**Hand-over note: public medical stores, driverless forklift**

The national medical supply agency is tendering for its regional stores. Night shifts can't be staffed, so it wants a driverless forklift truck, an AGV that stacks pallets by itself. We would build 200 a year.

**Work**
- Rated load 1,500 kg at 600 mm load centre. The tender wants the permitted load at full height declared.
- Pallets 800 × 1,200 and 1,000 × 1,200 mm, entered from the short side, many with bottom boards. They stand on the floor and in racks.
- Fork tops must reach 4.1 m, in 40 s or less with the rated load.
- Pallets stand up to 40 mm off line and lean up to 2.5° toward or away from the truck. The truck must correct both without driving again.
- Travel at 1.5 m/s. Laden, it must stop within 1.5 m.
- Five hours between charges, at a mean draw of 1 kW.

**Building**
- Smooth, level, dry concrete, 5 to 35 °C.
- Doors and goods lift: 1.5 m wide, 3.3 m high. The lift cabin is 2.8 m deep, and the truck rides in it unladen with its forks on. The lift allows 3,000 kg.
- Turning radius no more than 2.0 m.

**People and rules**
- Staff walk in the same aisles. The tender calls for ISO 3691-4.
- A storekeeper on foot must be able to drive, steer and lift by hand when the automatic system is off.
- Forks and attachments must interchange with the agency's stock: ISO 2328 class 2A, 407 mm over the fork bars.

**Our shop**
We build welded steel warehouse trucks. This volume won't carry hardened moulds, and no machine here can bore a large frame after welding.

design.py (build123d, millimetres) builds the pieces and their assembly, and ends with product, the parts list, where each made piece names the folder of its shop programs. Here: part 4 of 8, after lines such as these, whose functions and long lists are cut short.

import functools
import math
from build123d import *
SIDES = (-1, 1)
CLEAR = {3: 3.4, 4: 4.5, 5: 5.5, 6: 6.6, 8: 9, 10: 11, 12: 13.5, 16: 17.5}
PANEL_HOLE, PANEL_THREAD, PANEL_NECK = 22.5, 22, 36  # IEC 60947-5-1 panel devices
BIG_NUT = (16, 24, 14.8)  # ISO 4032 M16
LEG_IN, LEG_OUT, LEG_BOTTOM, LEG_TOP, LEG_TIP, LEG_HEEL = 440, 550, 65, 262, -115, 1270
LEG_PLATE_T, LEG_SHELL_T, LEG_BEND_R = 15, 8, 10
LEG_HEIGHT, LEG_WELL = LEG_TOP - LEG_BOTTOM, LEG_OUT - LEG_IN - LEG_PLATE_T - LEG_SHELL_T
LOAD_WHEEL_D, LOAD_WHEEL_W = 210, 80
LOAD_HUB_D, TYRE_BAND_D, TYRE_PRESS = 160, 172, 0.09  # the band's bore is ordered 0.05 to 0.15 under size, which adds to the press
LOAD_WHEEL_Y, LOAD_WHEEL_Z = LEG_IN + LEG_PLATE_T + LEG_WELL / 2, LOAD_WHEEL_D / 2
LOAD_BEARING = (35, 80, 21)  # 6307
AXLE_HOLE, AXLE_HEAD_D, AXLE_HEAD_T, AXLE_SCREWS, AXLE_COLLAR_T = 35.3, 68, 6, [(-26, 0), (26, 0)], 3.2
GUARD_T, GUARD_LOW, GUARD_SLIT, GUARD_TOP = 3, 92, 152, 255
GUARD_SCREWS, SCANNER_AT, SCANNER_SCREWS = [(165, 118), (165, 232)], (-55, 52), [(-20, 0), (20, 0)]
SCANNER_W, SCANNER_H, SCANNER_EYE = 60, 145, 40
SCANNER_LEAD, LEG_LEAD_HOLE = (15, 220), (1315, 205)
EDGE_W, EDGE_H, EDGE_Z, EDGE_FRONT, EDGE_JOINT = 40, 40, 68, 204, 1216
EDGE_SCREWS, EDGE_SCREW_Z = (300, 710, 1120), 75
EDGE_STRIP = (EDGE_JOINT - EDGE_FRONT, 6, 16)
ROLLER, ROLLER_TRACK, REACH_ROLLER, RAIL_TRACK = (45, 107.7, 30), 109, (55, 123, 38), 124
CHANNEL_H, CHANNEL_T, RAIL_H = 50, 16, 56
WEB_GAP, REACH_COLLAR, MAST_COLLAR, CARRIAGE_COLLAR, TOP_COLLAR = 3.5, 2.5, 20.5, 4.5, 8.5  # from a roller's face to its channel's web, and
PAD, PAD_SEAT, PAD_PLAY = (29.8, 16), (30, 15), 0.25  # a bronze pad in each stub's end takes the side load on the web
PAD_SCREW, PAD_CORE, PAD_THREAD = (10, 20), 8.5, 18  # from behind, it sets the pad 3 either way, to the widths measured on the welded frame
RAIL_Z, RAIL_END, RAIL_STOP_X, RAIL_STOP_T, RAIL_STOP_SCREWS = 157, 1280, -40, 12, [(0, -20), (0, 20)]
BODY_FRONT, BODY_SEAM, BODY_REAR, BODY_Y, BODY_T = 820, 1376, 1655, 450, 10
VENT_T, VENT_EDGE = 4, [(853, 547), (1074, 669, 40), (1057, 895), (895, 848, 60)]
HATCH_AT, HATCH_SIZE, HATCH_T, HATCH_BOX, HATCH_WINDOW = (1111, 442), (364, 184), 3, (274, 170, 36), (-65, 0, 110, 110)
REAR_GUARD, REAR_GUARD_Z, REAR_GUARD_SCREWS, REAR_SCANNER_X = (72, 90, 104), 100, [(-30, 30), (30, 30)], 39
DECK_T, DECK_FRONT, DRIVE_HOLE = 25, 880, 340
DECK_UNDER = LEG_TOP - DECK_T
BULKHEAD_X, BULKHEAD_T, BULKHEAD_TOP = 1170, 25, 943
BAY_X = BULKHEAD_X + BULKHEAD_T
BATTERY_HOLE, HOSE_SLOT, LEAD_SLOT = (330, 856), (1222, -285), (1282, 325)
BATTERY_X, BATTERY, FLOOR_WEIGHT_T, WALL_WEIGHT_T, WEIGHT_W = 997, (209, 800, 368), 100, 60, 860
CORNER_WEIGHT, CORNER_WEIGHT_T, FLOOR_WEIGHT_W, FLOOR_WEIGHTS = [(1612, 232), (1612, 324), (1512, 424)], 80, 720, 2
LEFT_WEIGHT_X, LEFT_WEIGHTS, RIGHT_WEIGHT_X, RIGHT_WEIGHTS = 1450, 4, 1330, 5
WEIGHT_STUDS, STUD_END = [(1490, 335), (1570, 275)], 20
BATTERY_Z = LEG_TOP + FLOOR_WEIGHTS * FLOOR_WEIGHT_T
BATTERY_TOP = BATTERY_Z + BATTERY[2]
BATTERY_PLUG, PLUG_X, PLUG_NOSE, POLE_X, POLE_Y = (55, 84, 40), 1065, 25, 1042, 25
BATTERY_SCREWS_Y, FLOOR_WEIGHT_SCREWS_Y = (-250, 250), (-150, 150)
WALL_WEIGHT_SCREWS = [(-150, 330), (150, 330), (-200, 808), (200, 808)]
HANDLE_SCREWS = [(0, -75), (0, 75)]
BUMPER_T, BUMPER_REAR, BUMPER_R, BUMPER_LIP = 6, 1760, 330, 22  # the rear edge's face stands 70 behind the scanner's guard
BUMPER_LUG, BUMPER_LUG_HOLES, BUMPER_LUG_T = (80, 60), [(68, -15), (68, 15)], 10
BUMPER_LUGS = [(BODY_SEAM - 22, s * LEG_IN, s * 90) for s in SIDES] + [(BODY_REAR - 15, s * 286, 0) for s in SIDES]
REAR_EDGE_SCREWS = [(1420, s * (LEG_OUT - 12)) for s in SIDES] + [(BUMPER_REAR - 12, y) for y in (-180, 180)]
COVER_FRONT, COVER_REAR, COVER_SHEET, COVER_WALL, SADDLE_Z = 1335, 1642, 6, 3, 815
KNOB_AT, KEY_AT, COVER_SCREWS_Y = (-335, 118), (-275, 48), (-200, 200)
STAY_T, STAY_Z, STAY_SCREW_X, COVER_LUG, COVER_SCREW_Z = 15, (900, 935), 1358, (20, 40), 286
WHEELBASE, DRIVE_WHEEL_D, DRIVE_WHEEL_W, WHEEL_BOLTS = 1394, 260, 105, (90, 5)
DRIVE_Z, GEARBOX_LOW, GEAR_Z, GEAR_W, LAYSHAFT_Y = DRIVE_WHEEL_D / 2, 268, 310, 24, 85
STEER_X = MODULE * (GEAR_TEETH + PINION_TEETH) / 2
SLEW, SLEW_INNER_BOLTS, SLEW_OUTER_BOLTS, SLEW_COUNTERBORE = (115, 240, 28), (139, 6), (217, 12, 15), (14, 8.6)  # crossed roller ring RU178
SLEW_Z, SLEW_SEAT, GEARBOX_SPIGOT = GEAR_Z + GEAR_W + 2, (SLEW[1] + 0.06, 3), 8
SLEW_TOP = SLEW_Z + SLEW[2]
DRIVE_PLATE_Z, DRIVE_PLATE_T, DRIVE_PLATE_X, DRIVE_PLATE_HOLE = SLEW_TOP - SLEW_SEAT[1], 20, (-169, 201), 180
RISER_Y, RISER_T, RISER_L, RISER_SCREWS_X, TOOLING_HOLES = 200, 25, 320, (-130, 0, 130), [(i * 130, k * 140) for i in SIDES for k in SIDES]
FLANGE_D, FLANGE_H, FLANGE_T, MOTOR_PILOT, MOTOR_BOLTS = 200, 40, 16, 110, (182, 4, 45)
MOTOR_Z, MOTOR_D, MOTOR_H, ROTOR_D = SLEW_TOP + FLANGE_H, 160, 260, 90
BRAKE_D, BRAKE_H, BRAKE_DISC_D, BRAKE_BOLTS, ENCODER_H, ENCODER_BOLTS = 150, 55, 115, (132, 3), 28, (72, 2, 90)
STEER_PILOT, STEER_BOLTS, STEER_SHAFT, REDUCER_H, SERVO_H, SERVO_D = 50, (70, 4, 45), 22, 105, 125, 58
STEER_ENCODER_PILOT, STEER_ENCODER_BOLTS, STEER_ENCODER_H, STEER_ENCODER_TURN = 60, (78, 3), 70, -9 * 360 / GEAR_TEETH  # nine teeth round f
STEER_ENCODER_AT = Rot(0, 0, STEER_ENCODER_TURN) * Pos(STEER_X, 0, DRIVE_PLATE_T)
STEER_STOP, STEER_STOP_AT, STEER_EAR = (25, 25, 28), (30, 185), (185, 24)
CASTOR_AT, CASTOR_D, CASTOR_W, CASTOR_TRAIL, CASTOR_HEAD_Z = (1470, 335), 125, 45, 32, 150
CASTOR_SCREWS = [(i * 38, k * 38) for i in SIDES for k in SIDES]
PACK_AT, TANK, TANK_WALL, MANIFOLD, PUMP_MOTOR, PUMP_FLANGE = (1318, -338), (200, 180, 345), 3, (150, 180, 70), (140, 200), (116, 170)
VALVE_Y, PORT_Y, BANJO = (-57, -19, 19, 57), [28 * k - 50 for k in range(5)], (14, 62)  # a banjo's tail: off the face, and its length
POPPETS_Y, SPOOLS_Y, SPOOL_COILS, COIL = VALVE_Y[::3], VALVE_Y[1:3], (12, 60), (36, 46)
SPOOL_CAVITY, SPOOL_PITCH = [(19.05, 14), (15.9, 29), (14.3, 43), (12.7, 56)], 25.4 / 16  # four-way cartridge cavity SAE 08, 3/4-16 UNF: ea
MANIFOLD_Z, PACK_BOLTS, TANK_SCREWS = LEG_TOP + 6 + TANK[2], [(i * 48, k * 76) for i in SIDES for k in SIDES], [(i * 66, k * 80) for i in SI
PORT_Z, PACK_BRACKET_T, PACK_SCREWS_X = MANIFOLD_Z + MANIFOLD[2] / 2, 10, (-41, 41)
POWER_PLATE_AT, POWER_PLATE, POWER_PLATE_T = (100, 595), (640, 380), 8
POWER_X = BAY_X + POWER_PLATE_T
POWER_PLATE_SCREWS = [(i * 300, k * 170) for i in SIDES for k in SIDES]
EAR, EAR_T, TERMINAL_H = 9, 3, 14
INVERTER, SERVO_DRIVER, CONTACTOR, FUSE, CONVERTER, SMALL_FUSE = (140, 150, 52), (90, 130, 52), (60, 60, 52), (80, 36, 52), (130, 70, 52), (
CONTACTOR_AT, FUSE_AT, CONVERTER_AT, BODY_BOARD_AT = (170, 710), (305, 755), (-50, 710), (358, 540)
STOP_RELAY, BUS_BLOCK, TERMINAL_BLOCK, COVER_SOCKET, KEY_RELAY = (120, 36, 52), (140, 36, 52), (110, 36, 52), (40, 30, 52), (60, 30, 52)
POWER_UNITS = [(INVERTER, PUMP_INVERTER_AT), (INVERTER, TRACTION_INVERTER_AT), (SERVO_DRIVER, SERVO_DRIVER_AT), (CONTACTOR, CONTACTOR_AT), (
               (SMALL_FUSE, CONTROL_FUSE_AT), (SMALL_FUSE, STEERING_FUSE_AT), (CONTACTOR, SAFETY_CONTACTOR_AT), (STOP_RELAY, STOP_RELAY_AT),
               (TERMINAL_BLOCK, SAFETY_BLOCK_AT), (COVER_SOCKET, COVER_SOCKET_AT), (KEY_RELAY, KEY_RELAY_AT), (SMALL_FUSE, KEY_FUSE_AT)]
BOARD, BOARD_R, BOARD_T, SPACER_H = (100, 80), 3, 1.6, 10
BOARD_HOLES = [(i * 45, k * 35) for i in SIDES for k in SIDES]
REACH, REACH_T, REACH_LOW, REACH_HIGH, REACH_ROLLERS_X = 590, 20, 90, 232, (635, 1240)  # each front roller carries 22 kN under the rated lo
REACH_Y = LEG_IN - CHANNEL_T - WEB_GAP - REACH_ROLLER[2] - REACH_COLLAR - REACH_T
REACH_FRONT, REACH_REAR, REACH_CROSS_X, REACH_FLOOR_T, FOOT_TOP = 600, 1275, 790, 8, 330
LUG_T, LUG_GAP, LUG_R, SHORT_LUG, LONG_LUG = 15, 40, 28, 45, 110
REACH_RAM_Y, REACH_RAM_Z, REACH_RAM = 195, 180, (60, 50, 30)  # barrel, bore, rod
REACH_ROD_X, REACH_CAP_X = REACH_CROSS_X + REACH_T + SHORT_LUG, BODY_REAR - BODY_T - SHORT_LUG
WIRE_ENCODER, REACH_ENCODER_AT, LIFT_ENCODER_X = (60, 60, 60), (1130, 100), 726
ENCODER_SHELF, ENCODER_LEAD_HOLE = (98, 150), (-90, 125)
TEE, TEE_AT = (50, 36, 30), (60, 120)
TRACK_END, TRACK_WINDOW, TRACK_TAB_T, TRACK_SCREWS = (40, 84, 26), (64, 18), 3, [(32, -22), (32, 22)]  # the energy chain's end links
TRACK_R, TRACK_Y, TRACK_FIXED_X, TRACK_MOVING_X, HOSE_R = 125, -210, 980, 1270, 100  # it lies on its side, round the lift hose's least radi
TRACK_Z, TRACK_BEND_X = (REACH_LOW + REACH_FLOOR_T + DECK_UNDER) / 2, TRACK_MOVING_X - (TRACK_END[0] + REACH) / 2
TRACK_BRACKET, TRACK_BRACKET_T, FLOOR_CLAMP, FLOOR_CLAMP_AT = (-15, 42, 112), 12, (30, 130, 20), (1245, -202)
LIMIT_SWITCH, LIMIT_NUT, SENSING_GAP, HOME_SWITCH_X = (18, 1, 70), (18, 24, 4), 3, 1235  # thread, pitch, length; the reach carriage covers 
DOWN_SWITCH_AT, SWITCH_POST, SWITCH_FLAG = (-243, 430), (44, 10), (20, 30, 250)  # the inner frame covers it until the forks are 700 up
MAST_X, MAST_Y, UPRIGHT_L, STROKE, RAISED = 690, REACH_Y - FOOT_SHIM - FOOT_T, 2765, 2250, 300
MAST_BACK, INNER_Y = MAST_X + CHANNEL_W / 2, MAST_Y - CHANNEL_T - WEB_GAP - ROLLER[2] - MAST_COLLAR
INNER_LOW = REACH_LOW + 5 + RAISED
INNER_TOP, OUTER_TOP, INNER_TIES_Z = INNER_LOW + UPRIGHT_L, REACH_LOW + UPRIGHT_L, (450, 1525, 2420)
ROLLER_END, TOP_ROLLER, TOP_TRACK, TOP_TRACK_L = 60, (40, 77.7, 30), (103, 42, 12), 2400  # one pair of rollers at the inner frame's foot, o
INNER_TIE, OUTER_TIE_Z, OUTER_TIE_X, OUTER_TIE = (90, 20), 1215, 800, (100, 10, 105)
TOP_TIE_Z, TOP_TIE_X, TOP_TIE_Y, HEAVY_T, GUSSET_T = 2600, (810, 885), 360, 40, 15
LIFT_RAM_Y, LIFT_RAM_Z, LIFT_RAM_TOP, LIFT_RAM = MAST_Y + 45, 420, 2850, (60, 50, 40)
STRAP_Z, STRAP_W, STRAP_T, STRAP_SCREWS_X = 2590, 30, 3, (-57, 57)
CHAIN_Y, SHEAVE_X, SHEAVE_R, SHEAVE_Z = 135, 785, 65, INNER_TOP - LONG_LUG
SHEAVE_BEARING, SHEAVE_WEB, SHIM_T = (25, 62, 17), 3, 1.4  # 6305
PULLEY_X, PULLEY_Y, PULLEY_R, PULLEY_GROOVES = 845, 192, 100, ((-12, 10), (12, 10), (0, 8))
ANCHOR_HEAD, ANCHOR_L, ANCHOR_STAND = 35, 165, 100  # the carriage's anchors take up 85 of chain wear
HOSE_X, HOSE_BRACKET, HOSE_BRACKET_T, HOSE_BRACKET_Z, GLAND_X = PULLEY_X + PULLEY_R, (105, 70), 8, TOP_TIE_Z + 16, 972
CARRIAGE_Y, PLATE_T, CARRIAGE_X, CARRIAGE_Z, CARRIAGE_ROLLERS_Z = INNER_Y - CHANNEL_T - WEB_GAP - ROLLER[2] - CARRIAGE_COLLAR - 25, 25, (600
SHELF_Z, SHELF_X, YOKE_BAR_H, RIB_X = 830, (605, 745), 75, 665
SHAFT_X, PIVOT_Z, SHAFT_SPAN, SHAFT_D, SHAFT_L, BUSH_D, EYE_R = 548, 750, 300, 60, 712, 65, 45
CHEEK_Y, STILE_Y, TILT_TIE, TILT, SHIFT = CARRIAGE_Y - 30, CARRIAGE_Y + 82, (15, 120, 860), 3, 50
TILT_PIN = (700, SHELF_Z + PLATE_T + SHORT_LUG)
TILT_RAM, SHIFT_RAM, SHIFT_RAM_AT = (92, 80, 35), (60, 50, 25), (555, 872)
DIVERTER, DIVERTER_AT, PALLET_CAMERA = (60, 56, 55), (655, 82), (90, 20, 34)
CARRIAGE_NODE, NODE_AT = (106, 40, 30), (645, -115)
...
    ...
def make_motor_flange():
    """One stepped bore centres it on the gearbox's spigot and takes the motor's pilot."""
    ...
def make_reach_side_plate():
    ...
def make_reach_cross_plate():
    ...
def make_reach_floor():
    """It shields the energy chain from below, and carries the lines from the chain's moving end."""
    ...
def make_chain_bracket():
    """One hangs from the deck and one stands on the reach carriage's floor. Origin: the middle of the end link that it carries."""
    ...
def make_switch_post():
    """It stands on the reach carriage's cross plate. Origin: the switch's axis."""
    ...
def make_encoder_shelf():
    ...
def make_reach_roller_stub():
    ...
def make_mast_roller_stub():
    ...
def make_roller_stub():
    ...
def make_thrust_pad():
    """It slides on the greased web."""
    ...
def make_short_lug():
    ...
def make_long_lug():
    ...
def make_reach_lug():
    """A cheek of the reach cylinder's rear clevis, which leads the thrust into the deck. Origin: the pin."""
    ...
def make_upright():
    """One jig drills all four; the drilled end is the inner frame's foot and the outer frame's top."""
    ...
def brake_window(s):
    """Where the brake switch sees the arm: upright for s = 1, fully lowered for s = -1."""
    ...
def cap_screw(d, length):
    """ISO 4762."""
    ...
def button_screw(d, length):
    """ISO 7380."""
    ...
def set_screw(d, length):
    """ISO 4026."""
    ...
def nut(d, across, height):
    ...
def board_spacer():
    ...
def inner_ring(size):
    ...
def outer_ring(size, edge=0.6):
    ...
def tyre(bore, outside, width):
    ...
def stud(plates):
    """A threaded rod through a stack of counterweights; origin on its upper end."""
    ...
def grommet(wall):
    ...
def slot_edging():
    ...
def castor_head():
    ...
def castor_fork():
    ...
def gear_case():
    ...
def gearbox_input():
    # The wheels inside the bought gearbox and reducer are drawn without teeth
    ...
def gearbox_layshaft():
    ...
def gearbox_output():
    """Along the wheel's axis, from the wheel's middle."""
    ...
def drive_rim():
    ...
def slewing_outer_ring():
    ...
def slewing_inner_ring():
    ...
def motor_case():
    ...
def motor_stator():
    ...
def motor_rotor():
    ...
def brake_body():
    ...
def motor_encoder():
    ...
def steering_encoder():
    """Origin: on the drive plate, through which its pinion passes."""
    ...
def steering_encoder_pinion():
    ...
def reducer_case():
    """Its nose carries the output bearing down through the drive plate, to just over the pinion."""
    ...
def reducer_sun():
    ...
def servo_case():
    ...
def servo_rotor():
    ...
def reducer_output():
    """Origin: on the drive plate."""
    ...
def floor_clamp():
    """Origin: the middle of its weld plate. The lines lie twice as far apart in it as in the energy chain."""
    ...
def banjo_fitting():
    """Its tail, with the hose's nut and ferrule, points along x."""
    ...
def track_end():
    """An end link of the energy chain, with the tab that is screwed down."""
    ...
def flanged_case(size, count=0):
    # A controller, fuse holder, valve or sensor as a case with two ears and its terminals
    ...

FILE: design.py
def battery():
    length, width, height = BATTERY
    hanger = BULKHEAD_X - WALL_WEIGHT_T / 2 - BATTERY_X
    with BuildPart() as piece:
        with BuildSketch():
            RectangleRounded(length, width, 6)
        extrude(amount=height)
        Block(length / 2 - 20, hanger + 20, -280, 280, height, height + 4)
        drilled([(hanger, y, height) for y in BATTERY_SCREWS_Y], CLEAR[10], 4, Z)
        with Locations(*[(POLE_X - BATTERY_X, s * POLE_Y - BATTERY_HOLE[0]) for s in SIDES]):
            Round(22, height, height + 16)
        with Locations((PLUG_X - BATTERY_X, BATTERY_HOLE[0], BATTERY_HOLE[1] - BATTERY_Z)):
            y, z = BATTERY_PLUG[1] / 2, BATTERY_PLUG[2] / 2
            Block(-PLUG_NOSE - 20, 0, -y, y, BATTERY_TOP - BATTERY_HOLE[1], z)
            Block(-PLUG_NOSE, 0, 4 - y, y - 4, 4 - z, z - 4, mode=CUT)
    return piece.part


def battery_plug():
    """Pulled by its handle, it parts both poles."""
    length, y, z = BATTERY_PLUG[0], BATTERY_PLUG[1] / 2, BATTERY_PLUG[2] / 2
    with BuildPart() as piece:
        Block(0, length, -y, y, -z, z)
        Block(1 - PLUG_NOSE, 0, 4.1 - y, y - 4.1, 4.1 - z, z - 4.1)
        with BuildSketch(Plane.YZ.offset(length - 14)):
            Folded([(y, z), (y, z + 36), (-y, z + 36), (-y, z)], 8, 6)
        extrude(amount=14)
    return piece.part


def oil_tank():
    """Origin: under the manifold, from which it hangs. Filled with 9.5 l, it keeps 75 of oil over the suction pipe with lift and reach run out."""
    length, width, height = TANK
    front = -MANIFOLD[0] / 2
    with BuildPart() as piece:
        with BuildSketch():
            Span(front, front + length, -width / 2, width / 2, 8)
        extrude(amount=-height)
        with BuildSketch(Plane.XY.offset(-14)):
            Span(front + TANK_WALL, front + length - TANK_WALL, TANK_WALL - width / 2, width / 2 - TANK_WALL, 8 - TANK_WALL)
        extrude(amount=14 + TANK_WALL - height, mode=CUT)
        Round(84, -14, 0, mode=CUT)
        drilled(TANK_SCREWS, 8, 12)
        with Locations((front + length - 30, width / 2 + 22, -35)):
            Round(28, -23, 0, Y)
            Round(32, -16, 45)
            Round(40, 45, 65)
    return piece.part


def valve_manifold():
    length, width, height = MANIFOLD
    with BuildPart() as piece:
        Block(-length / 2, length / 2, -width / 2, width / 2, 0, height)
        Round(83.8, -12, 0)
        Block(-28, 28, -28, 28, -95, -12)
        Round(18, 28 - TANK[2], -95)
        drilled(TANK_SCREWS, CLEAR[8], height, Z)
        drilled(level(PACK_BOLTS, height), 8, 18)
        drilled([(x, width / 2, height / 2) for x in PACK_SCREWS_X], 10, 22, (0, -1, 0))
        drilled([(-length / 2, y, height / 2) for y in PORT_Y], 16, 14, X)
        drilled([(length / 2, y, height / 2) for y in POPPETS_Y], 20, 28, (-1, 0, 0))
        for d, depth in SPOOL_CAVITY:
            drilled([(length / 2, y, height / 2) for y in SPOOLS_Y], d, depth, (-1, 0, 0))
    return piece.part


def pump_motor():
    with BuildPart() as piece:
        Round(PUMP_MOTOR[0], 10, PUMP_MOTOR[1])
        fillet(piece.edges().sort_by(Axis.Z)[-1], 8)
        with BuildSketch():
            RectangleRounded(*PUMP_FLANGE, 8)
            holes(PACK_BOLTS, CLEAR[8])
        extrude(amount=10)
    return piece.part


def solenoid_valve():
    with BuildPart() as piece:
        Round(20, -24, 0)
        Round(27, 0, 12)
        Round(36, 12, 58)
        Round(16, 58, 66)
    return piece.part


def directional_valve():
    """A 4/3 cartridge: a land between each two of its four ports, and a coil for each way."""
    top = SPOOL_COILS[-1] + COIL[1]
    with BuildPart() as piece:
        for d, depth in SPOOL_CAVITY:
            Round(d, 2 - depth, 0)
        Round(27, 0, top)
        for start in SPOOL_COILS:
            Round(COIL[0], start, start + COIL[1])
        Round(16, top, top + 8)
    return piece.part


def lid_handle():
    with BuildPart() as piece:
        with BuildSketch():
            RectangleRounded(80, 170, 10)
            holes(HANDLE_SCREWS, CLEAR[4])
        extrude(amount=2)
        with BuildSketch():
            RectangleRounded(60, 120, 8)
        extrude(amount=-20)
        with BuildSketch(Plane.XY.offset(2)):
            RectangleRounded(56, 116, 6)
        extrude(amount=-20, mode=CUT)
    return piece.part


def edge_section(plane):
    with BuildSketch(plane) as section:
        Outline((0, -EDGE_H / 2), (EDGE_W, -EDGE_H / 2, 14), (EDGE_W, EDGE_H / 2, 14), (0, EDGE_H / 2))
    return section.sketch


def side_edge():
    """Along x about its middle, with its back on y = 0."""
    middle = (EDGE_FRONT + EDGE_JOINT) / 2
    with BuildPart() as piece:
        extrude(edge_section(Plane.YZ), (EDGE_JOINT - EDGE_FRONT) / 2 - 1, both=True)
        screws = [(x - middle, EDGE_W, EDGE_SCREW_Z - EDGE_Z) for x in EDGE_SCREWS]
        drilled(screws, CLEAR[6], EDGE_W, (0, -1, 0))
        drilled(screws, 11, EDGE_W - 9, (0, -1, 0))
    return piece.part


def rear_edge():
    """Origin: on the floor under the skirt's rear face."""
    front, rear, lip = EDGE_JOINT + 1 - BODY_REAR, BUMPER_REAR - BODY_REAR, 1400 - BODY_REAR
    with BuildPart() as piece:
        with BuildLine(Plane.XY.offset(EDGE_Z)) as way:
            FilletPolyline((front, LEG_OUT), (rear, LEG_OUT), (rear, -LEG_OUT), (front, -LEG_OUT), radius=BUMPER_R)
        sweep(edge_section(Plane((front, LEG_OUT, EDGE_Z), Y, X)), way.line)
        with BuildSketch(Plane.XY.offset(LEG_BOTTOM)):
            Outline(*both_sides([(lip, LEG_OUT + 1), (rear + 1, LEG_OUT + 1, BUMPER_R + 1)]))
            Outline(*both_sides([(lip, LEG_OUT - BUMPER_LIP), (rear - BUMPER_LIP, LEG_OUT - BUMPER_LIP, BUMPER_R - BUMPER_LIP)]), mode=CUT)
            holes(moved(REAR_EDGE_SCREWS, -BODY_REAR), 6)
        extrude(amount=-10)
    return piece.part


def scanner(height):
    """It hangs from its base; the window is its lowest part."""
    with BuildPart() as piece:
        with BuildSketch():
            RectangleRounded(SCANNER_W, SCANNER_W, 8)
        extrude(amount=SCANNER_EYE - height)
        revolve(turned((0, SCANNER_EYE - height), (28, SCANNER_EYE - height), (23, -height, 4), (0, -height)), Axis.Z)
        drilled(SCANNER_SCREWS, 5, 12)
    return piece.part


def panel_device(*head):
    """A 22 mm neck under z = 0, and a turned head over it."""
    with BuildPart() as piece:
        revolve(turned((0, -PANEL_NECK), (PANEL_THREAD / 2, -PANEL_NECK), (PANEL_THREAD / 2, 0), *head), Axis.Z)
    return piece.part


def stop_button(d):
    return panel_device((15, 0), (15, 14), (d / 2, 16), (d / 2, 30, 8), (0, 33))


def signal_lamp():
    return panel_device((44, 0), (44, 22), (42, 22), (42, 52, 12), (0, 54))


def push_button():
    return panel_device((14, 0), (14, 5, 1), (11, 5), (11, 7), (0, 7))


def turn_switch(reach):
    with BuildPart() as piece:
        add(panel_device((15, 0), (15, 10, 2), (0, 10)))
        Block(-12, 12, -2, 2, 10, reach)
    return piece.part


def door_latch():
    with BuildPart() as piece:
        add(panel_device((0, 0)))
        with BuildSketch():
            Span(-14, 14, -72, 18, 5)
        extrude(amount=3)
        Round(14.2, -PANEL_NECK, 3, mode=CUT)
    return piece.part


def latch_handle():
    """The lock's barrel with its keyway, the lever, and the spindle with a square for the cam."""
    shoulder, half = -PANEL_NECK - 0.2, CAM_SQUARE / 2
    with BuildPart() as piece:
        Round(14, shoulder, 4)
        Round(24, 3.1, 12)
        with BuildSketch(Plane.XY.offset(6)):
            Span(-9, 9, -66, 0, 4)
        extrude(amount=4)
        Round(14, 11, 12, mode=CUT)
        Block(-1, 1, -4, 4, 5, 12, mode=CUT)
        Block(-half, half, -half, half, shoulder - CAM[1] + 0.3, shoulder)
        Round(5, shoulder - CAM[1], shoulder + 8, mode=CUT)
    return piece.part

def latch_cam():
    with BuildPart() as piece:
        with BuildSketch():
            Span(-10, CAM[0], -10, 10, 6)
            Rectangle(CAM_SQUARE + 0.1, CAM_SQUARE + 0.1, mode=CUT)
        extrude(amount=-CAM[1])
        chamfer(piece.faces().sort_by(Axis.Z)[-1].outer_wire().edges(), 1.5)
    return piece.part


def hinge_leaf(s):
    """The roof's leaf for s = -1, with the pin and the stop; the door's for s = 1. Origin: on the roof, under the pin."""
    (width, length, thickness), r = HINGE, KNUCKLE_D / 2
    with BuildPart() as piece:
        Block(s * (r + 0.5), s * width, -length / 2, length / 2, 0, thickness)
        for start, end in [(-14.9, 14.9)] if s > 0 else [(-length / 2, -15), (15, length / 2)]:
            Block(0, s * width, start, end, 0, thickness)
            with Locations((0, 0, r)):
                Round(KNUCKLE_D - 0.4, start, end, Y)
        with Locations((0, 0, r)):
            Round(r + 0.1 * (s > 0), -15, 15, Y, mode=CUT if s > 0 else Mode.ADD)
        if s < 0:
            Block(-r - 4, -r - 0.5, -10, 10, 0, KNUCKLE_D + 6)
            Block(-r - 4, r - thickness, -10, 10, KNUCKLE_D + 3, KNUCKLE_D + 6)
        drilled(HINGE_SCREWS[s], CLEAR[4], thickness, Z)
    return piece.part


def line_projector():
    with BuildPart() as piece:
        add(panel_device((18, 0), (18, 5), (9, 5), (9, 44), (0, 44)))
        Block(0, 26, -7, 7, 30, 44)
        with Locations(Pos(50, 0, 36) * Rot(0, 30, 0)):
            Round(56, -32, 32, X)
            Round(48, 29, 32, X, mode=CUT)
    return piece.part


def antenna():
    with BuildPart() as piece:
        with BuildSketch():
            RectangleRounded(50, 130, 20)
        extrude(amount=26)
        fillet(piece.edges().group_by(Axis.Z)[-1], 6)
        Round(PANEL_THREAD, -PANEL_NECK, 0)
    return piece.part


def speaker():
    with BuildPart() as piece:
        revolve(turned((3, 0), (8, 0), (8, -6), (42, -6), (42, 0), (46, 0), (46, -14), (26, -32), (0, -32), (0, -10), (3, -10)), Axis.Z)
    return piece.part


def screen_case():
    with BuildPart() as piece:
        with BuildSketch():
            RectangleRounded(*SCREEN, 8)
        extrude(amount=8)
        Block(15 - SCREEN[0] / 2, SCREEN[0] / 2 - 15, 10 - SCREEN[1] / 2, SCREEN[1] / 2 - 10, -42, 0)
        Block(-111, 111, -72, 72, 6, 8, mode=CUT)
        drilled(SCREEN_SCREWS, 4, 7, Z)
    return piece.part


def lidar_base():
    with BuildPart() as piece:
        with BuildSketch():
            RectangleRounded(104, 104, 16)
        extrude(amount=32)
        Round(100, 32, 55)
        drilled(LIDAR_SCREWS, 5, 10, Z)
    return piece.part


def lidar_head():
    with BuildPart() as piece:
        revolve(turned((0, 0), (49, 0), (49, 50, 4), (0, 50)), Axis.Z)
    return piece.part


def obstacle_camera():
    with BuildPart() as piece:
        with BuildSketch(Plane.YZ):
            Span(-73, 73, -62, 0, 6)
        extrude(amount=30, both=True)
        drilled([(30, y, -32) for y in (-40, 0, 40)], 22, 2, (-1, 0, 0))
        drilled([(0, y) for y in CAMERA_SCREWS_Y], 5, 10)
    return piece.part


def thumb_throttle():
    with BuildPart() as piece:
        with BuildSketch():
            Circle(27)
            Outline((-26, 0), (-44, 34, 5), (0, 24), (44, 34, 5), (26, 0))
        extrude(amount=THROTTLE_W)
        add(plate(THROTTLE_SQUARE[0], *THROTTLE_SQUARE), mode=CUT)
    return piece.part


def throttle_shaft():
    across, length = THROTTLE_SQUARE
    with BuildPart() as piece:
        Round(THROTTLE_SHAFT, -THROTTLE_Y, THROTTLE_Y)
        Box(across, across, 2 * (THROTTLE_Y + length))
    return piece.part


def throttle_case():
    """It lies in the front shell, and has that shell's axes."""
    (width, height, depth), (stem, length) = SWITCH_CASE, BELLY_STEM
    with BuildPart() as piece:
        Block(-width / 2, width / 2, GRIP_Z - height / 2, GRIP_Z + height / 2, -depth / 2, depth / 2)
        Block(-width / 2, width / 2, SWITCH_SCREWS[0][1] - 8, GRIP_Z, depth / 2 - SWITCH_TAB_T, depth / 2)
        drilled(level(SWITCH_SCREWS, depth / 2), 3.9, SWITCH_TAB_T)
        drilled([(-width / 2, GRIP_Z)], THROTTLE_SHAFT + 0.2, width, X)
        Round(stem + 0.2, BELLY_Z - length, HEAD_H, Y, mode=CUT)
        Round(stem + 4.2, BELLY_Z - length - BELLY_TRAVEL, BELLY_Z - length + 2, Y, mode=CUT)
    return piece.part


def belly_button():
    stem, length = BELLY_STEM
    with BuildPart() as piece:
        with BuildSketch(Plane.XZ):
            Outline((-HEAD_D / 2, 0), (HEAD_D / 2 + 5, 0), (HEAD_D / 2 + 2, 19, 18), (-HEAD_D / 2, 31, 12))
        extrude(amount=40, both=True)
        Round(stem, -length, 0)
        Round(stem + 4, -length, 2 - length)
    return piece.part


def keypad():
    with BuildPart() as piece:
        add(plate(*KEYPAD, 6))
        with GridLocations(20, 30, 3, 3):
            Round(15, KEYPAD[2], KEYPAD[2] + 1)
    return piece.part


def barrel_switch(size):
    """Origin: its sensing face."""
    with BuildPart() as piece:
        Round(size[0], 0, size[2])
    return piece.part


def pivot_cap():
    (d, height), proud = PIVOT_CAP, PIVOT_L / 2 - YOKE_Y - YOKE_T + 0.1
    with BuildPart() as piece:
        revolve(turned((PIVOT_D / 2 + 0.2, 0), (d / 2, 0), (d / 2, height, 2), (0, height), (0, proud), (PIVOT_D / 2 + 0.2, proud)), Axis.Z)
    return piece.part


def angle_sensor():
    with BuildPart() as piece:
        add(ring(33.2, HOUSING_D, 17))
        drilled(circle(*SENSOR_BOLTS), CLEAR[4], 17, Z)
    return piece.part


# Places that several copies share
DOWN, FORWARD = (0, 0, -1), (-1, 0, 0)
DRIVE = Pos(WHEELBASE, 0, 0)
WHEEL = aim((WHEELBASE, 0, DRIVE_Z), Y, X)
REDUCER = Pos(WHEELBASE + STEER_X, 0, DRIVE_PLATE_Z + DRIVE_PLATE_T)
STEER_ENCODER = Pos(WHEELBASE, 0, DRIVE_PLATE_Z) * STEER_ENCODER_AT
BOX_WALL_X = BOX_FRONT + BOX_T + MOUNTING_T
REACH_STUBS = [aim((x, s * (REACH_Y + REACH_T), RAIL_Z), (0, s, 0)) for s in SIDES for x in REACH_ROLLERS_X]
MAST_STUBS = [aim((MAST_X, s * INNER_Y, INNER_LOW + ROLLER_END), (0, s, 0)) for s in SIDES]
CARRIAGE_STUBS = [aim((MAST_X, s * (CARRIAGE_Y + PLATE_T), z), (0, s, 0)) for s in SIDES for z in CARRIAGE_ROLLERS_Z]
TOP_STUBS = [aim((MAST_X, s * (MAST_Y - CHANNEL_T), OUTER_TOP - ROLLER_END), (0, -s, 0), X) for s in SIDES]
REACH_ROLLERS = [at * Pos(0, 0, REACH_COLLAR) for at in REACH_STUBS]
ROLLERS = [at * Pos(0, 0, MAST_COLLAR) for at in MAST_STUBS] + [at * Pos(0, 0, CARRIAGE_COLLAR) for at in CARRIAGE_STUBS]
TOP_ROLLERS = [at * Pos(0, 0, TOP_COLLAR) for at in TOP_STUBS]
ALL_ROLLERS = [(at, size[2]) for places, size in ((REACH_ROLLERS, REACH_ROLLER), (ROLLERS, ROLLER), (TOP_ROLLERS, TOP_ROLLER)) for at in places]
PADS = [at * Pos(0, 0, width + WEB_GAP - PAD_PLAY - PAD[1]) for at, width in ALL_ROLLERS]
LOAD_WHEELS = [aim((0, s * (LOAD_WHEEL_Y - LOAD_WHEEL_W / 2), LOAD_WHEEL_Z), (0, s, 0)) for s in SIDES]
AXLES = [aim((0, s * (LEG_OUT + AXLE_HEAD_T), LOAD_WHEEL_Z), (0, -s, 0), X) for s in SIDES]
# A clevis's z runs the way its pin goes in, and its x points away from the weld
SHORT_CLEVISES = [aim((REACH_ROD_X, REACH_RAM_Y, REACH_RAM_Z), Y, X), aim((REACH_CAP_X, REACH_RAM_Y, REACH_RAM_Z), Y, FORWARD), aim((TILT_PIN[0], 0, TILT_PIN[1]), Y, Z)]
SHEAVES = [aim((SHEAVE_X, s * CHAIN_Y, SHEAVE_Z), (0, s, 0), DOWN) for s in SIDES]
PULLEY = aim((PULLEY_X, PULLEY_Y, SHEAVE_Z), (0, -1, 0), DOWN)
LONG_CLEVISES = [*SHEAVES, PULLEY]
SHEAVE_W = 2 * SHEAVE_BEARING[2] + SHEAVE_WEB
ANCHORS = [Pos(SHEAVE_X + SHEAVE_R, s * CHAIN_Y, TOP_TIE_Z + HEAVY_T) for s in SIDES] + [Pos(SHEAVE_X - SHEAVE_R, s * CHAIN_Y, SHELF_Z + PLATE_T + ANCHOR_STAND) for s in SIDES]
ANCHOR_GRIPS = [HEAVY_T] * 2 + [ANCHOR_STAND + PLATE_T] * 2
HOSE_BRACKET_PLACE = Pos(HOSE_X, PULLEY_Y, HOSE_BRACKET_Z)
PIPES = [HOSE_BRACKET_PLACE * Pos(0, -y) for y, _ in PULLEY_GROOVES[:2]]
REACH_RAM_AT = aim((REACH_CAP_X, REACH_RAM_Y, REACH_RAM_Z), FORWARD, Z)
TILT_WAY = (SHAFT_X - TILT_PIN[0], 0, PIVOT_Z + SHAFT_SPAN - TILT_PIN[1])
TILT_RAM_AT = aim((TILT_PIN[0], 0, TILT_PIN[1]), TILT_WAY, (TILT_WAY[2], 0, -TILT_WAY[0]))
SHIFT_RAM_PLACE = aim((SHIFT_RAM_AT[0], CHEEK_Y, SHIFT_RAM_AT[1]), Y, X)
STRUT_WAY = (STRUT_HEAD[0] - STRUT_FOOT[0], 0, STRUT_HEAD[1] - STRUT_FOOT[1])
STRUT = aim((STRUT_FOOT[0], STRUT_Y, STRUT_FOOT[1]), STRUT_WAY, (STRUT_WAY[2], 0, -STRUT_WAY[0]))
HEAD = Pos(TILLER_X, 0, HEAD_Z)
SHELLS = [HEAD * aim((0, 0, 0), (s, 0, 0), (0, s, 0)) for s in SIDES]
ARM_Y = BODY_Y + ARM_TUBE[1] / 2
ARMS = {s: Pos(ARM_X, s * ARM_Y, ARM_LOW) for s in SIDES}
CRANKS = {s: Location((ARM_X, s * ARM_Y, ARM_KNEE), (s * CRANK.Y, CRANK.X, 0), CRANK.get_angle(Vector(Z))) for s in SIDES}
WEIGHTS = {s: [Pos(CORNER_WEIGHT[0][0], s * CORNER_WEIGHT[0][1], LEG_TOP + k * CORNER_WEIGHT_T) for k in range(count)] for s, count in zip(SIDES, (LEFT_WEIGHTS, RIGHT_WEIGHTS))}
WEIGHT_NUTS = {s: [Pos(x, s * y, LEG_TOP + len(WEIGHTS[s]) * CORNER_WEIGHT_T) for x, y in WEIGHT_STUDS] for s in SIDES}
ARM_COVER_SCREWS = [place[s] * aim((0, s * ARM_TUBE[1] / 2, z), (0, s, 0)) for place, heights in ((ARMS, [z - ARM_LOW for z in ARM_COVER_SCREWS_Z]), (CRANKS, CRANK_SCREWS)) for s in SIDES for z in heights]
HATCHES = [aim((HATCH_AT[0], s * BODY_Y, HATCH_AT[1]), (0, s, 0), X) for s in SIDES]
CHARGER_PLACE = HATCHES[0] * Pos(0, 0, HATCH_T + HATCH_BOX[2])
STRAPS = [aim((MAST_X, s * (LIFT_RAM_Y - LIFT_RAM[0] / 2), STRAP_Z), (0, s, 0), X) for s in SIDES]
BOARDS = [cross(POWER_X, *BODY_BOARD_AT), cross(BOX_WALL_X, *BOX_BOARD_AT)]
POWER_TERMINALS, BOX_TERMINALS, NODE_TERMINALS = (6, 6, 4, 3, 2, 4, 2, 2, 3, 8, 10, 7, 2, 4, 2), (6, 12, 6, 9, 3), 7
POWER_PLACES = [(size, cross(POWER_X, *at)) for size, at in POWER_UNITS]
BOX_PLACES = [(size, cross(BOX_WALL_X, *at)) for size, at in BOX_UNITS]
WIRE_ENCODERS = [aim((*REACH_ENCODER_AT, DECK_UNDER), DOWN, X), aim((LIFT_ENCODER_X, 0, REACH_LOW + REACH_FLOOR_T), Z, Y)]
TRACK_ENDS = [aim((x, TRACK_Y - s * (TRACK_R + TRACK_END[2] / 2), TRACK_Z), (0, s, 0), X) for s, x in zip(SIDES, (TRACK_FIXED_X, TRACK_MOVING_X))]
SWITCH_POST_X = REACH_CROSS_X + (REACH_T - SWITCH_POST[1]) / 2
LIMIT_SWITCHES = [Pos(HOME_SWITCH_X, REACH_Y + REACH_T / 2, REACH_HIGH + SENSING_GAP), cross(MAST_BACK + INNER_TIE[1] + SENSING_GAP, *DOWN_SWITCH_AT)]
FORK_STOPS = [aim((BAR_X, s * FORK_STOP_AT[0], FORK_STOP_AT[1]), FORWARD, Y) for s in SIDES]
PACK, PACK_FACE_Y = Pos(*PACK_AT, MANIFOLD_Z), PACK_AT[1] + MANIFOLD[1] / 2 + PACK_BRACKET_T
POPPETS, SPOOLS = ([cross(PACK_AT[0] + MANIFOLD[0] / 2, PACK_AT[1] + y, PORT_Z) for y in places] for places in (POPPETS_Y, SPOOLS_Y))
BANJOS = [aim((PACK_AT[0] - MANIFOLD[0] / 2, PACK_AT[1] + y, PORT_Z), FORWARD, DOWN) for y in PORT_Y]
NODE_PLACE = aim((*NODE_AT, SHELF_Z + PLATE_T), Z, Y)
FORKS = [Pos(FORK_FACE, s * FORK_Y, FORK_TOP) * Rot(90, 0, 0) for s in SIDES]
FORK_LATCHES = [Pos(BAR_X + LIP_T / 2, s * FORK_Y, BAR_TOP + HOOK_H) for s in SIDES]
BRAKE_SWITCH_PLACE = aim((TILLER_X + brake_window(1)[0], YOKE_Y, TILLER_Z + brake_window(1)[1]), Y)
THROTTLE = HEAD * aim((0, 0, GRIP_Z), Y, X)
TEE_PLACE, DIVERTER_PLACE = cross(REACH_CROSS_X + REACH_T, *TEE_AT), Pos(*DIVERTER_AT, SHELF_Z + PLATE_T)
PALLET_CAMERA_PLACE = Pos(BAR_X + LIP_T + BACK_BAR_T / 2, 0, BAR_LOW + LOWER_BAR[1]) * Rot(0, 0, 90)
LEG_SCANNERS = [Pos(SCANNER_AT[0], s * (LEG_OUT + SCANNER_AT[1]), GUARD_TOP - GUARD_T) for s in SIDES]
REAR_SCANNER = Pos(BODY_REAR + HATCH_T + REAR_SCANNER_X, 0, REAR_GUARD_Z + REAR_GUARD[2] - GUARD_T) * Rot(0, 0, 90)
LIDAR_Z = POST_TOP + 2 * POST_PLATE_T + LEVEL_GAP
LAMPS = [aim((BOX_SIDE_X, s * (BOX_Y + SIDE_COVER_T), LAMP_Z), (0, s, 0)) for s in SIDES]
STOPS = [aim((BOX_SIDE_X, s * (BOX_Y + SIDE_COVER_T), STOP_Z), (0, s, 0)) for s in SIDES]
BUTTONS = [cross(BOX_REAR, y, BUTTON_Z) for y in (-BUTTON_Y, 0, BUTTON_Y)]
LATCHES = [cross(BOX_REAR, s * LATCH_AT[0], LATCH_AT[1]) for s in SIDES]
PROJECTORS = [Pos(SIDE_PROJECTOR_AT[0], s * SIDE_PROJECTOR_AT[1], BOX_TOP) * Rot(0, 0, s * 90) for s in SIDES] + [Pos(REAR_PROJECTOR_X, 0, POST_TOP + POST_PLATE_T)]
KNOB, KEY, ANTENNA = console(*KNOB_AT), console(*KEY_AT), Pos(ANTENNA_X, 0, BOX_TOP)
RING_T, NUT_H = 1, 6
# Each panel device with the thickness that its nut clamps
PANEL_DEVICES = ([(KNOB, COVER_WALL), (KEY, COVER_WALL)] + [(at, SIDE_COVER_T) for at in LAMPS + STOPS]
                 + [(at, BOX_T) for at in (*PROJECTORS[:2], ANTENNA)] + [(PROJECTORS[2], POST_PLATE_T)]
                 + [(at, DOOR_T) for at in BUTTONS + LATCHES])
RINGED = [KEY, *STOPS, *BUTTONS[::2]]


def lifted(place, z):
    return place * Pos(0, 0, z)


def on(place, points, z=0):
    return [place * Pos(x, y, z) for x, y in points]


def outward(s, y, points):
    """Screws on side s, whose heads bear at y."""
    return [aim((x, s * y, z), (0, s, 0)) for x, z in points]


def copies(shape, places):
    return [place * shape for place in places]


if __name__ == "__main__":
    upright, rail, short_lug, long_lug = make_upright(), make_rail(), make_short_lug(), make_long_lug()
    assembly = Compound(children=[
        # Welded chassis
        Pos(WHEELBASE, 0, DECK_UNDER) * make_deck(),  # Deck-1
        *copies(make_leg_plate(), [side(s, LEG_IN, LEG_PLATE_T) for s in SIDES]),  # Leg plate
        Pos(0, -LEG_OUT, 0) * make_left_leg_shell(),  # Left leg shell-1
        Pos(0, LEG_OUT, 0) * make_right_leg_shell(),  # Right leg shell-1
        *copies(make_leg_nose(), [side(s, LEG_IN + LEG_PLATE_T, LEG_WELL) for s in SIDES]),  # Leg nose
        *copies(make_leg_end(), [aim((LEG_HEEL + LEG_WELL / 2, s * LOAD_WHEEL_Y, LEG_BOTTOM + LEG_HEIGHT / 2), (1, s, 0), (1, -s, 0)) for s in SIDES]),  # Leg end
        *copies(make_edge_strip(), [Pos((EDGE_FRONT + EDGE_JOINT) / 2, s * (LEG_OUT + EDGE_STRIP[1] / 2), EDGE_Z + EDGE_H / 2 + 1) for s in SIDES]),  # Edge strip
        *copies(rail, [aim((LEG_TIP, s * LEG_IN, RAIL_Z), X, (0, 0, s)) for s in SIDES]),  # Rail
        *copies(make_side_plate(), [side(s, LEG_IN, BODY_T, BODY_FRONT, LEG_TOP) for s in SIDES]),  # Side plate
        *copies(make_vent_panel(), [side(s, BODY_Y, VENT_T, *VENT_EDGE[0]) for s in SIDES]),  # Vent panel
        Pos(BODY_REAR, 0, 0) * make_skirt(),  # Skirt-1
        cross(DECK_FRONT, 0, LEG_TOP) * make_front_wall(),  # Front wall-1
        cross(BULKHEAD_X, 0, LEG_TOP) * make_bulkhead(),  # Bulkhead-1
        *copies(make_riser(), [Pos(WHEELBASE, s * (RISER_Y + RISER_T / 2), LEG_TOP) for s in SIDES]),  # Riser
        *copies(make_steering_stop(), [Pos(WHEELBASE + STEER_STOP_AT[0], s * STEER_STOP_AT[1], LEG_TOP) for s in SIDES]),  # Steering stop
        *copies(make_bumper_lug(), [Pos(x, y, LEG_BOTTOM - BUMPER_LUG_T) * Rot(0, 0, turn) for x, y, turn in BUMPER_LUGS]),  # Bumper lug
        *copies(make_left_counterweight(), WEIGHTS[-1]),  # Left counterweight
        *copies(make_right_counterweight(), WEIGHTS[1]),  # Right counterweight
        *copies(stud(LEFT_WEIGHTS), [lifted(at, STUD_END) for at in WEIGHT_NUTS[-1]]),  # Left weight stud
        *copies(stud(RIGHT_WEIGHTS), [lifted(at, STUD_END) for at in WEIGHT_NUTS[1]]),  # Right weight stud
        *copies(nut(*BIG_NUT), WEIGHT_NUTS[-1] + WEIGHT_NUTS[1]),  # Weight nut
        side(-1, -PACK_FACE_Y, PACK_BRACKET_T, BAY_X, PORT_Z) * make_pack_bracket(),  # Pack bracket-1
        *copies(make_reach_lug(), [side(1, REACH_RAM_Y + y, LUG_T, REACH_CAP_X, REACH_RAM_Z) for y in (-LUG_GAP / 2 - LUG_T, LUG_GAP / 2)]),  # Reach lug
        *copies(make_cover_lug(), [aim(cover_back(y + STAY_T / 2, -COVER_WALL).position, (0, -1, 0), X) for y in COVER_SCREWS_Y]),  # Cover lug
        *copies(slot_edging(), [Pos(*HOSE_SLOT, DECK_UNDER), Pos(*LEAD_SLOT, DECK_UNDER), cross(BULKHEAD_X, *BATTERY_HOLE) * Rot(0, 0, 90)]),  # Slot edging
        *copies(grommet(LEG_PLATE_T), [side(s, LEG_IN, LEG_PLATE_T, *LEG_LEAD_HOLE) for s in SIDES]),  # Leg grommet
        # Load wheels and castors
        *copies(make_load_wheel_hub(), LOAD_WHEELS),  # Load wheel hub
        *copies(ring(LOAD_HUB_D, TYRE_BAND_D, LOAD_WHEEL_W), LOAD_WHEELS),  # Load wheel band
        *copies(tyre(TYRE_BAND_D, LOAD_WHEEL_D, LOAD_WHEEL_W), [lifted(at, LOAD_WHEEL_W / 2) for at in LOAD_WHEELS]),  # Load wheel tyre
        *copies(outer_ring(LOAD_BEARING), [lifted(at, z) for at in LOAD_WHEELS for z in (0, LOAD_WHEEL_W - LOAD_BEARING[2])]),  # Wheel bearing outer ring
        *copies(inner_ring(LOAD_BEARING), [lifted(at, z) for at in LOAD_WHEELS for z in (0, LOAD_WHEEL_W - LOAD_BEARING[2])]),  # Wheel bearing inner ring
        *copies(make_axle_spacer(), [lifted(at, LOAD_BEARING[2]) for at in LOAD_WHEELS]),  # Axle spacer
        *copies(make_axle_collar(), [lifted(at, z) for at in LOAD_WHEELS for z in (-AXLE_COLLAR_T, LOAD_WHEEL_W)]),  # Axle collar
        *copies(make_load_axle(), AXLES),  # Load axle
        *copies(cap_screw(6, 14), [at for s in SIDES for at in outward(s, LEG_OUT + AXLE_HEAD_T, moved(AXLE_SCREWS, 0, LOAD_WHEEL_Z))]),  # Axle screw
        *copies(castor_head(), [Pos(CASTOR_AT[0], s * CASTOR_AT[1], 0) for s in SIDES]),  # Castor head
        *copies(castor_fork(), [Pos(CASTOR_AT[0], s * CASTOR_AT[1], 0) for s in SIDES]),  # Castor fork
        *copies(tyre(15.2, CASTOR_D, CASTOR_W), [aim((CASTOR_AT[0] + CASTOR_TRAIL, s * CASTOR_AT[1], CASTOR_D / 2), Y) for s in SIDES]),  # Castor wheel
        *copies(cap_screw(10, 30), [at for s in SIDES for at in on(aim((CASTOR_AT[0], s * CASTOR_AT[1], DECK_UNDER - 10), DOWN, X), CASTOR_SCREWS)]),  # Castor screw
        # Drive and steering
        lifted(DRIVE, DRIVE_PLATE_Z) * make_drive_plate(),  # Drive plate-1
        *copies(cap_screw(12, 40), on(DRIVE, [(x, s * (RISER_Y + RISER_T / 2)) for s in SIDES for x in RISER_SCREWS_X], DRIVE_PLATE_Z + DRIVE_PLATE_T)),  # Drive plate screw
        lifted(DRIVE, SLEW_Z + 0.5) * slewing_outer_ring(),  # Slewing bearing outer ring-1
        lifted(DRIVE, SLEW_Z) * slewing_inner_ring(),  # Slewing bearing inner ring-1
        *copies(cap_screw(8, 35), [at * Rot(180, 0, 0) for at in on(DRIVE, circle(*SLEW_OUTER_BOLTS), SLEW_Z + 0.5 + SLEW_COUNTERBORE[1])]),  # Slewing ring screw
        lifted(DRIVE, GEAR_Z) * make_steering_gear(),  # Steering gear-1
        DRIVE * gear_case(),  # Gearbox case-1
        DRIVE * gearbox_input(),  # Gearbox input pinion-1
        DRIVE * Pos(0, LAYSHAFT_Y) * gearbox_layshaft(),  # Gearbox layshaft-1
        WHEEL * gearbox_output(),  # Gearbox output-1
        WHEEL * drive_rim(),  # Drive wheel rim-1
        WHEEL * tyre(200, DRIVE_WHEEL_D, DRIVE_WHEEL_W),  # Drive wheel tyre-1
        *copies(cap_screw(12, 30), [at * Rot(180, 0, 0) for at in on(WHEEL, circle(*WHEEL_BOLTS), 5)]),  # Wheel bolt
        lifted(DRIVE, SLEW_TOP) * make_motor_flange(),  # Motor flange-1
        *copies(cap_screw(8, 90), on(DRIVE, circle(*SLEW_INNER_BOLTS), MOTOR_Z - FLANGE_T)),  # Gearbox screw

        lifted(DRIVE, MOTOR_Z) * motor_case(),  # Traction motor case-1
        lifted(DRIVE, MOTOR_Z) * motor_stator(),  # Traction motor stator-1
        lifted(DRIVE, MOTOR_Z) * motor_rotor(),  # Traction motor rotor-1
        *copies(cap_screw(8, 25), on(DRIVE, circle(*MOTOR_BOLTS), MOTOR_Z + 12)),  # Motor screw
        lifted(DRIVE, MOTOR_Z + MOTOR_H) * brake_body(),  # Brake body-1
        lifted(DRIVE, MOTOR_Z + MOTOR_H + 0.2) * ring(15, BRAKE_DISC_D, 10),  # Brake disc-1
        *copies(cap_screw(6, 65), on(DRIVE, circle(*BRAKE_BOLTS), MOTOR_Z + MOTOR_H + BRAKE_H)),  # Brake screw
        lifted(DRIVE, MOTOR_Z + MOTOR_H + BRAKE_H) * motor_encoder(),  # Traction encoder-1
        STEER_ENCODER * steering_encoder(),  # Steering encoder-1
        STEER_ENCODER * steering_encoder_pinion(),  # Steering encoder pinion-1
        *copies(cap_screw(4, 10), on(DRIVE, circle(*ENCODER_BOLTS), MOTOR_Z + MOTOR_H + BRAKE_H + 3) + on(STEER_ENCODER, circle(*STEER_ENCODER_BOLTS), 3)),  # Encoder screw
        REDUCER * reducer_case(),  # Steering reducer case-1
        REDUCER * reducer_output(),  # Steering reducer output-1
        REDUCER * reducer_sun(),  # Steering reducer sun-1
        lifted(REDUCER, REDUCER_H) * servo_case(),  # Steering motor-1
        lifted(REDUCER, REDUCER_H) * servo_rotor(),  # Steering motor rotor-1
        *copies(cap_screw(4, 16), on(REDUCER, circle(*STEER_BOLTS), REDUCER_H + 8)),  # Steering motor screw
        *copies(cap_screw(6, 30), [at * Rot(180, 0, 0) for at in on(REDUCER, circle(*STEER_BOLTS), -DRIVE_PLATE_T)]),  # Reducer screw
        Pos(WHEELBASE + STEER_X, 0, GEAR_Z) * make_steering_pinion(),  # Steering pinion-1
        Pos(WHEELBASE + STEER_X, 0, GEAR_Z - 2) * ring(6.6, 30, 2),  # Pinion washer-1
        aim((WHEELBASE + STEER_X, 0, GEAR_Z - 2), DOWN) * cap_screw(6, 16),  # Pinion screw-1
        # Supply
        *copies(make_floor_counterweight(), [Pos(BATTERY_X, 0, LEG_TOP + k * FLOOR_WEIGHT_T) for k in range(FLOOR_WEIGHTS)]),  # Floor counterweight
        cross(BULKHEAD_X - WALL_WEIGHT_T, 0, LEG_TOP) * make_wall_counterweight(),  # Wall counterweight-1
        *copies(cap_screw(16, 45), [aim((BATTERY_X, y, DECK_UNDER), DOWN) for y in FLOOR_WEIGHT_SCREWS_Y] + on(cross(BAY_X), WALL_WEIGHT_SCREWS)),  # Counterweight screw
        Pos(BATTERY_X, 0, BATTERY_Z) * battery(),  # Battery-1
        Pos(PLUG_X, *BATTERY_HOLE) * battery_plug(),  # Battery plug-1
        *copies(cap_screw(10, 20), [Pos(BULKHEAD_X - WALL_WEIGHT_T / 2, y, BATTERY_TOP + 4) for y in BATTERY_SCREWS_Y]),  # Battery screw
        cross(BAY_X, *POWER_PLATE_AT) * make_power_plate(),  # Power plate-1
        *copies(cap_screw(8, 25), on(cross(POWER_X, *POWER_PLATE_AT), POWER_PLATE_SCREWS)),  # Power plate screw
        POWER_PLACES[0][1] * flanged_case(INVERTER, POWER_TERMINALS[0]),  # Pump inverter-1
        POWER_PLACES[1][1] * flanged_case(INVERTER, POWER_TERMINALS[1]),  # Traction inverter-1
        POWER_PLACES[2][1] * flanged_case(SERVO_DRIVER, POWER_TERMINALS[2]),  # Steering driver-1
        POWER_PLACES[3][1] * flanged_case(CONTACTOR, POWER_TERMINALS[3]),  # Main contactor-1
        POWER_PLACES[4][1] * flanged_case(FUSE, POWER_TERMINALS[4]),  # Main fuse-1
        POWER_PLACES[5][1] * flanged_case(CONVERTER, POWER_TERMINALS[5]),  # Control converter-1
        POWER_PLACES[6][1] * flanged_case(SMALL_FUSE, POWER_TERMINALS[6]),  # Control fuse-1
        POWER_PLACES[7][1] * flanged_case(SMALL_FUSE, POWER_TERMINALS[7]),  # Steering fuse-1
        POWER_PLACES[8][1] * flanged_case(CONTACTOR, POWER_TERMINALS[8]),  # Safety contactor-1
        POWER_PLACES[9][1] * flanged_case(STOP_RELAY, POWER_TERMINALS[9]),  # Stop relay-1
        POWER_PLACES[10][1] * flanged_case(BUS_BLOCK, POWER_TERMINALS[10]),  # Bus block-1
        POWER_PLACES[11][1] * flanged_case(TERMINAL_BLOCK, POWER_TERMINALS[11]),  # Safety terminals-1
        POWER_PLACES[12][1] * flanged_case(COVER_SOCKET, POWER_TERMINALS[12]),  # Cover socket-1
        POWER_PLACES[13][1] * flanged_case(KEY_RELAY, POWER_TERMINALS[13]),  # Key relay-1
        POWER_PLACES[14][1] * flanged_case(SMALL_FUSE, POWER_TERMINALS[14]),  # Key fuse-1
        *copies(cap_screw(5, 10), [screw for size, at in POWER_PLACES for screw in on(at, ears(size), EAR_T)]),  # Power unit screw
        *copies(board_spacer(), [spacer for at in BOARDS for spacer in on(at, BOARD_HOLES)]),  # Board spacer
        *copies(make_io_board(), [lifted(at, SPACER_H) for at in BOARDS]),  # IO board
        *copies(cap_screw(3, 6), [screw for at in BOARDS for screw in on(at, BOARD_HOLES, SPACER_H + BOARD_T)]),  # Board screw
        PACK * oil_tank(),  # Oil tank-1
        PACK * valve_manifold(),  # Pump and manifold-1
        lifted(PACK, MANIFOLD[2]) * pump_motor(),  # Pump motor-1
        POPPETS[0] * solenoid_valve(),  # Solenoid valve-1
        *copies(directional_valve(), SPOOLS),  # Directional valve
        POPPETS[1] * solenoid_valve(),  # Lowering valve-1
        *copies(banjo_fitting(), BANJOS),  # Banjo fitting
        *copies(cap_screw(8, 25), on(PACK, PACK_BOLTS, MANIFOLD[2] + 10)),  # Pump screw
        *copies(cap_screw(8, 80), on(PACK, TANK_SCREWS, MANIFOLD[2])),  # Tank screw
        *copies(cap_screw(10, 30), [aim((PACK_AT[0] + x, PACK_FACE_Y, PORT_Z), Y) for x in PACK_SCREWS_X]),  # Pack screw
        # Reach carriage
        *copies(make_reach_side_plate(), [side(s, REACH_Y, REACH_T, MAST_X, RAIL_Z) for s in SIDES]),  # Reach side plate
        cross(REACH_CROSS_X, 0, REACH_LOW) * make_reach_cross_plate(),  # Reach cross plate-1
        Pos(REACH_CROSS_X + REACH_T, 0, REACH_LOW) * make_reach_floor(),  # Reach floor-1
        Pos(LIFT_ENCODER_X, 0, REACH_LOW) * make_encoder_shelf(),  # Encoder shelf-1
        *copies(make_chain_bracket(), [at * Rot(180, 0, 0) for at in TRACK_ENDS]),  # Chain bracket
        Pos(*FLOOR_CLAMP_AT, REACH_LOW + REACH_FLOOR_T) * floor_clamp(),  # Floor clamp-1
        cross(SWITCH_POST_X, *DOWN_SWITCH_AT) * make_switch_post(),  # Switch post-1
        LIMIT_SWITCHES[0] * barrel_switch(LIMIT_SWITCH),  # Reach home switch-1
        LIMIT_SWITCHES[1] * barrel_switch(LIMIT_SWITCH),  # Mast down switch-1
        *copies(nut(*LIMIT_NUT), [Pos(HOME_SWITCH_X, REACH_Y + REACH_T / 2, LEG_TOP), cross(SWITCH_POST_X + SWITCH_POST[1], *DOWN_SWITCH_AT)]),  # Switch nut
        cross(REACH_CROSS_X, *ENCODER_LEAD_HOLE) * grommet(REACH_T),  # Cross plate grommet-1
        *copies(track_end(), TRACK_ENDS),  # Energy chain end
        *copies(button_screw(5, 10), [screw for at in TRACK_ENDS for screw in on(at, TRACK_SCREWS, TRACK_TAB_T)]),  # Energy chain screw
        *copies(make_reach_roller_stub(), REACH_STUBS),  # Reach roller stub
        *copies(inner_ring(REACH_ROLLER), REACH_ROLLERS),  # Reach roller inner ring
        *copies(outer_ring(REACH_ROLLER, 2), REACH_ROLLERS),  # Reach roller outer ring
        *copies(make_mast_roller_stub(), MAST_STUBS),  # Mast roller stub
        *copies(make_roller_stub(), CARRIAGE_STUBS),  # Roller stub
        *copies(inner_ring(ROLLER), ROLLERS),  # Roller inner ring
        *copies(outer_ring(ROLLER, 2), ROLLERS),  # Roller outer ring
        *copies(make_thrust_pad(), PADS),  # Thrust pad
        *copies(set_screw(*PAD_SCREW), [lifted(at * Rot(180, 0, 0), PAD_SCREW[1]) for at in PADS]),  # Pad screw
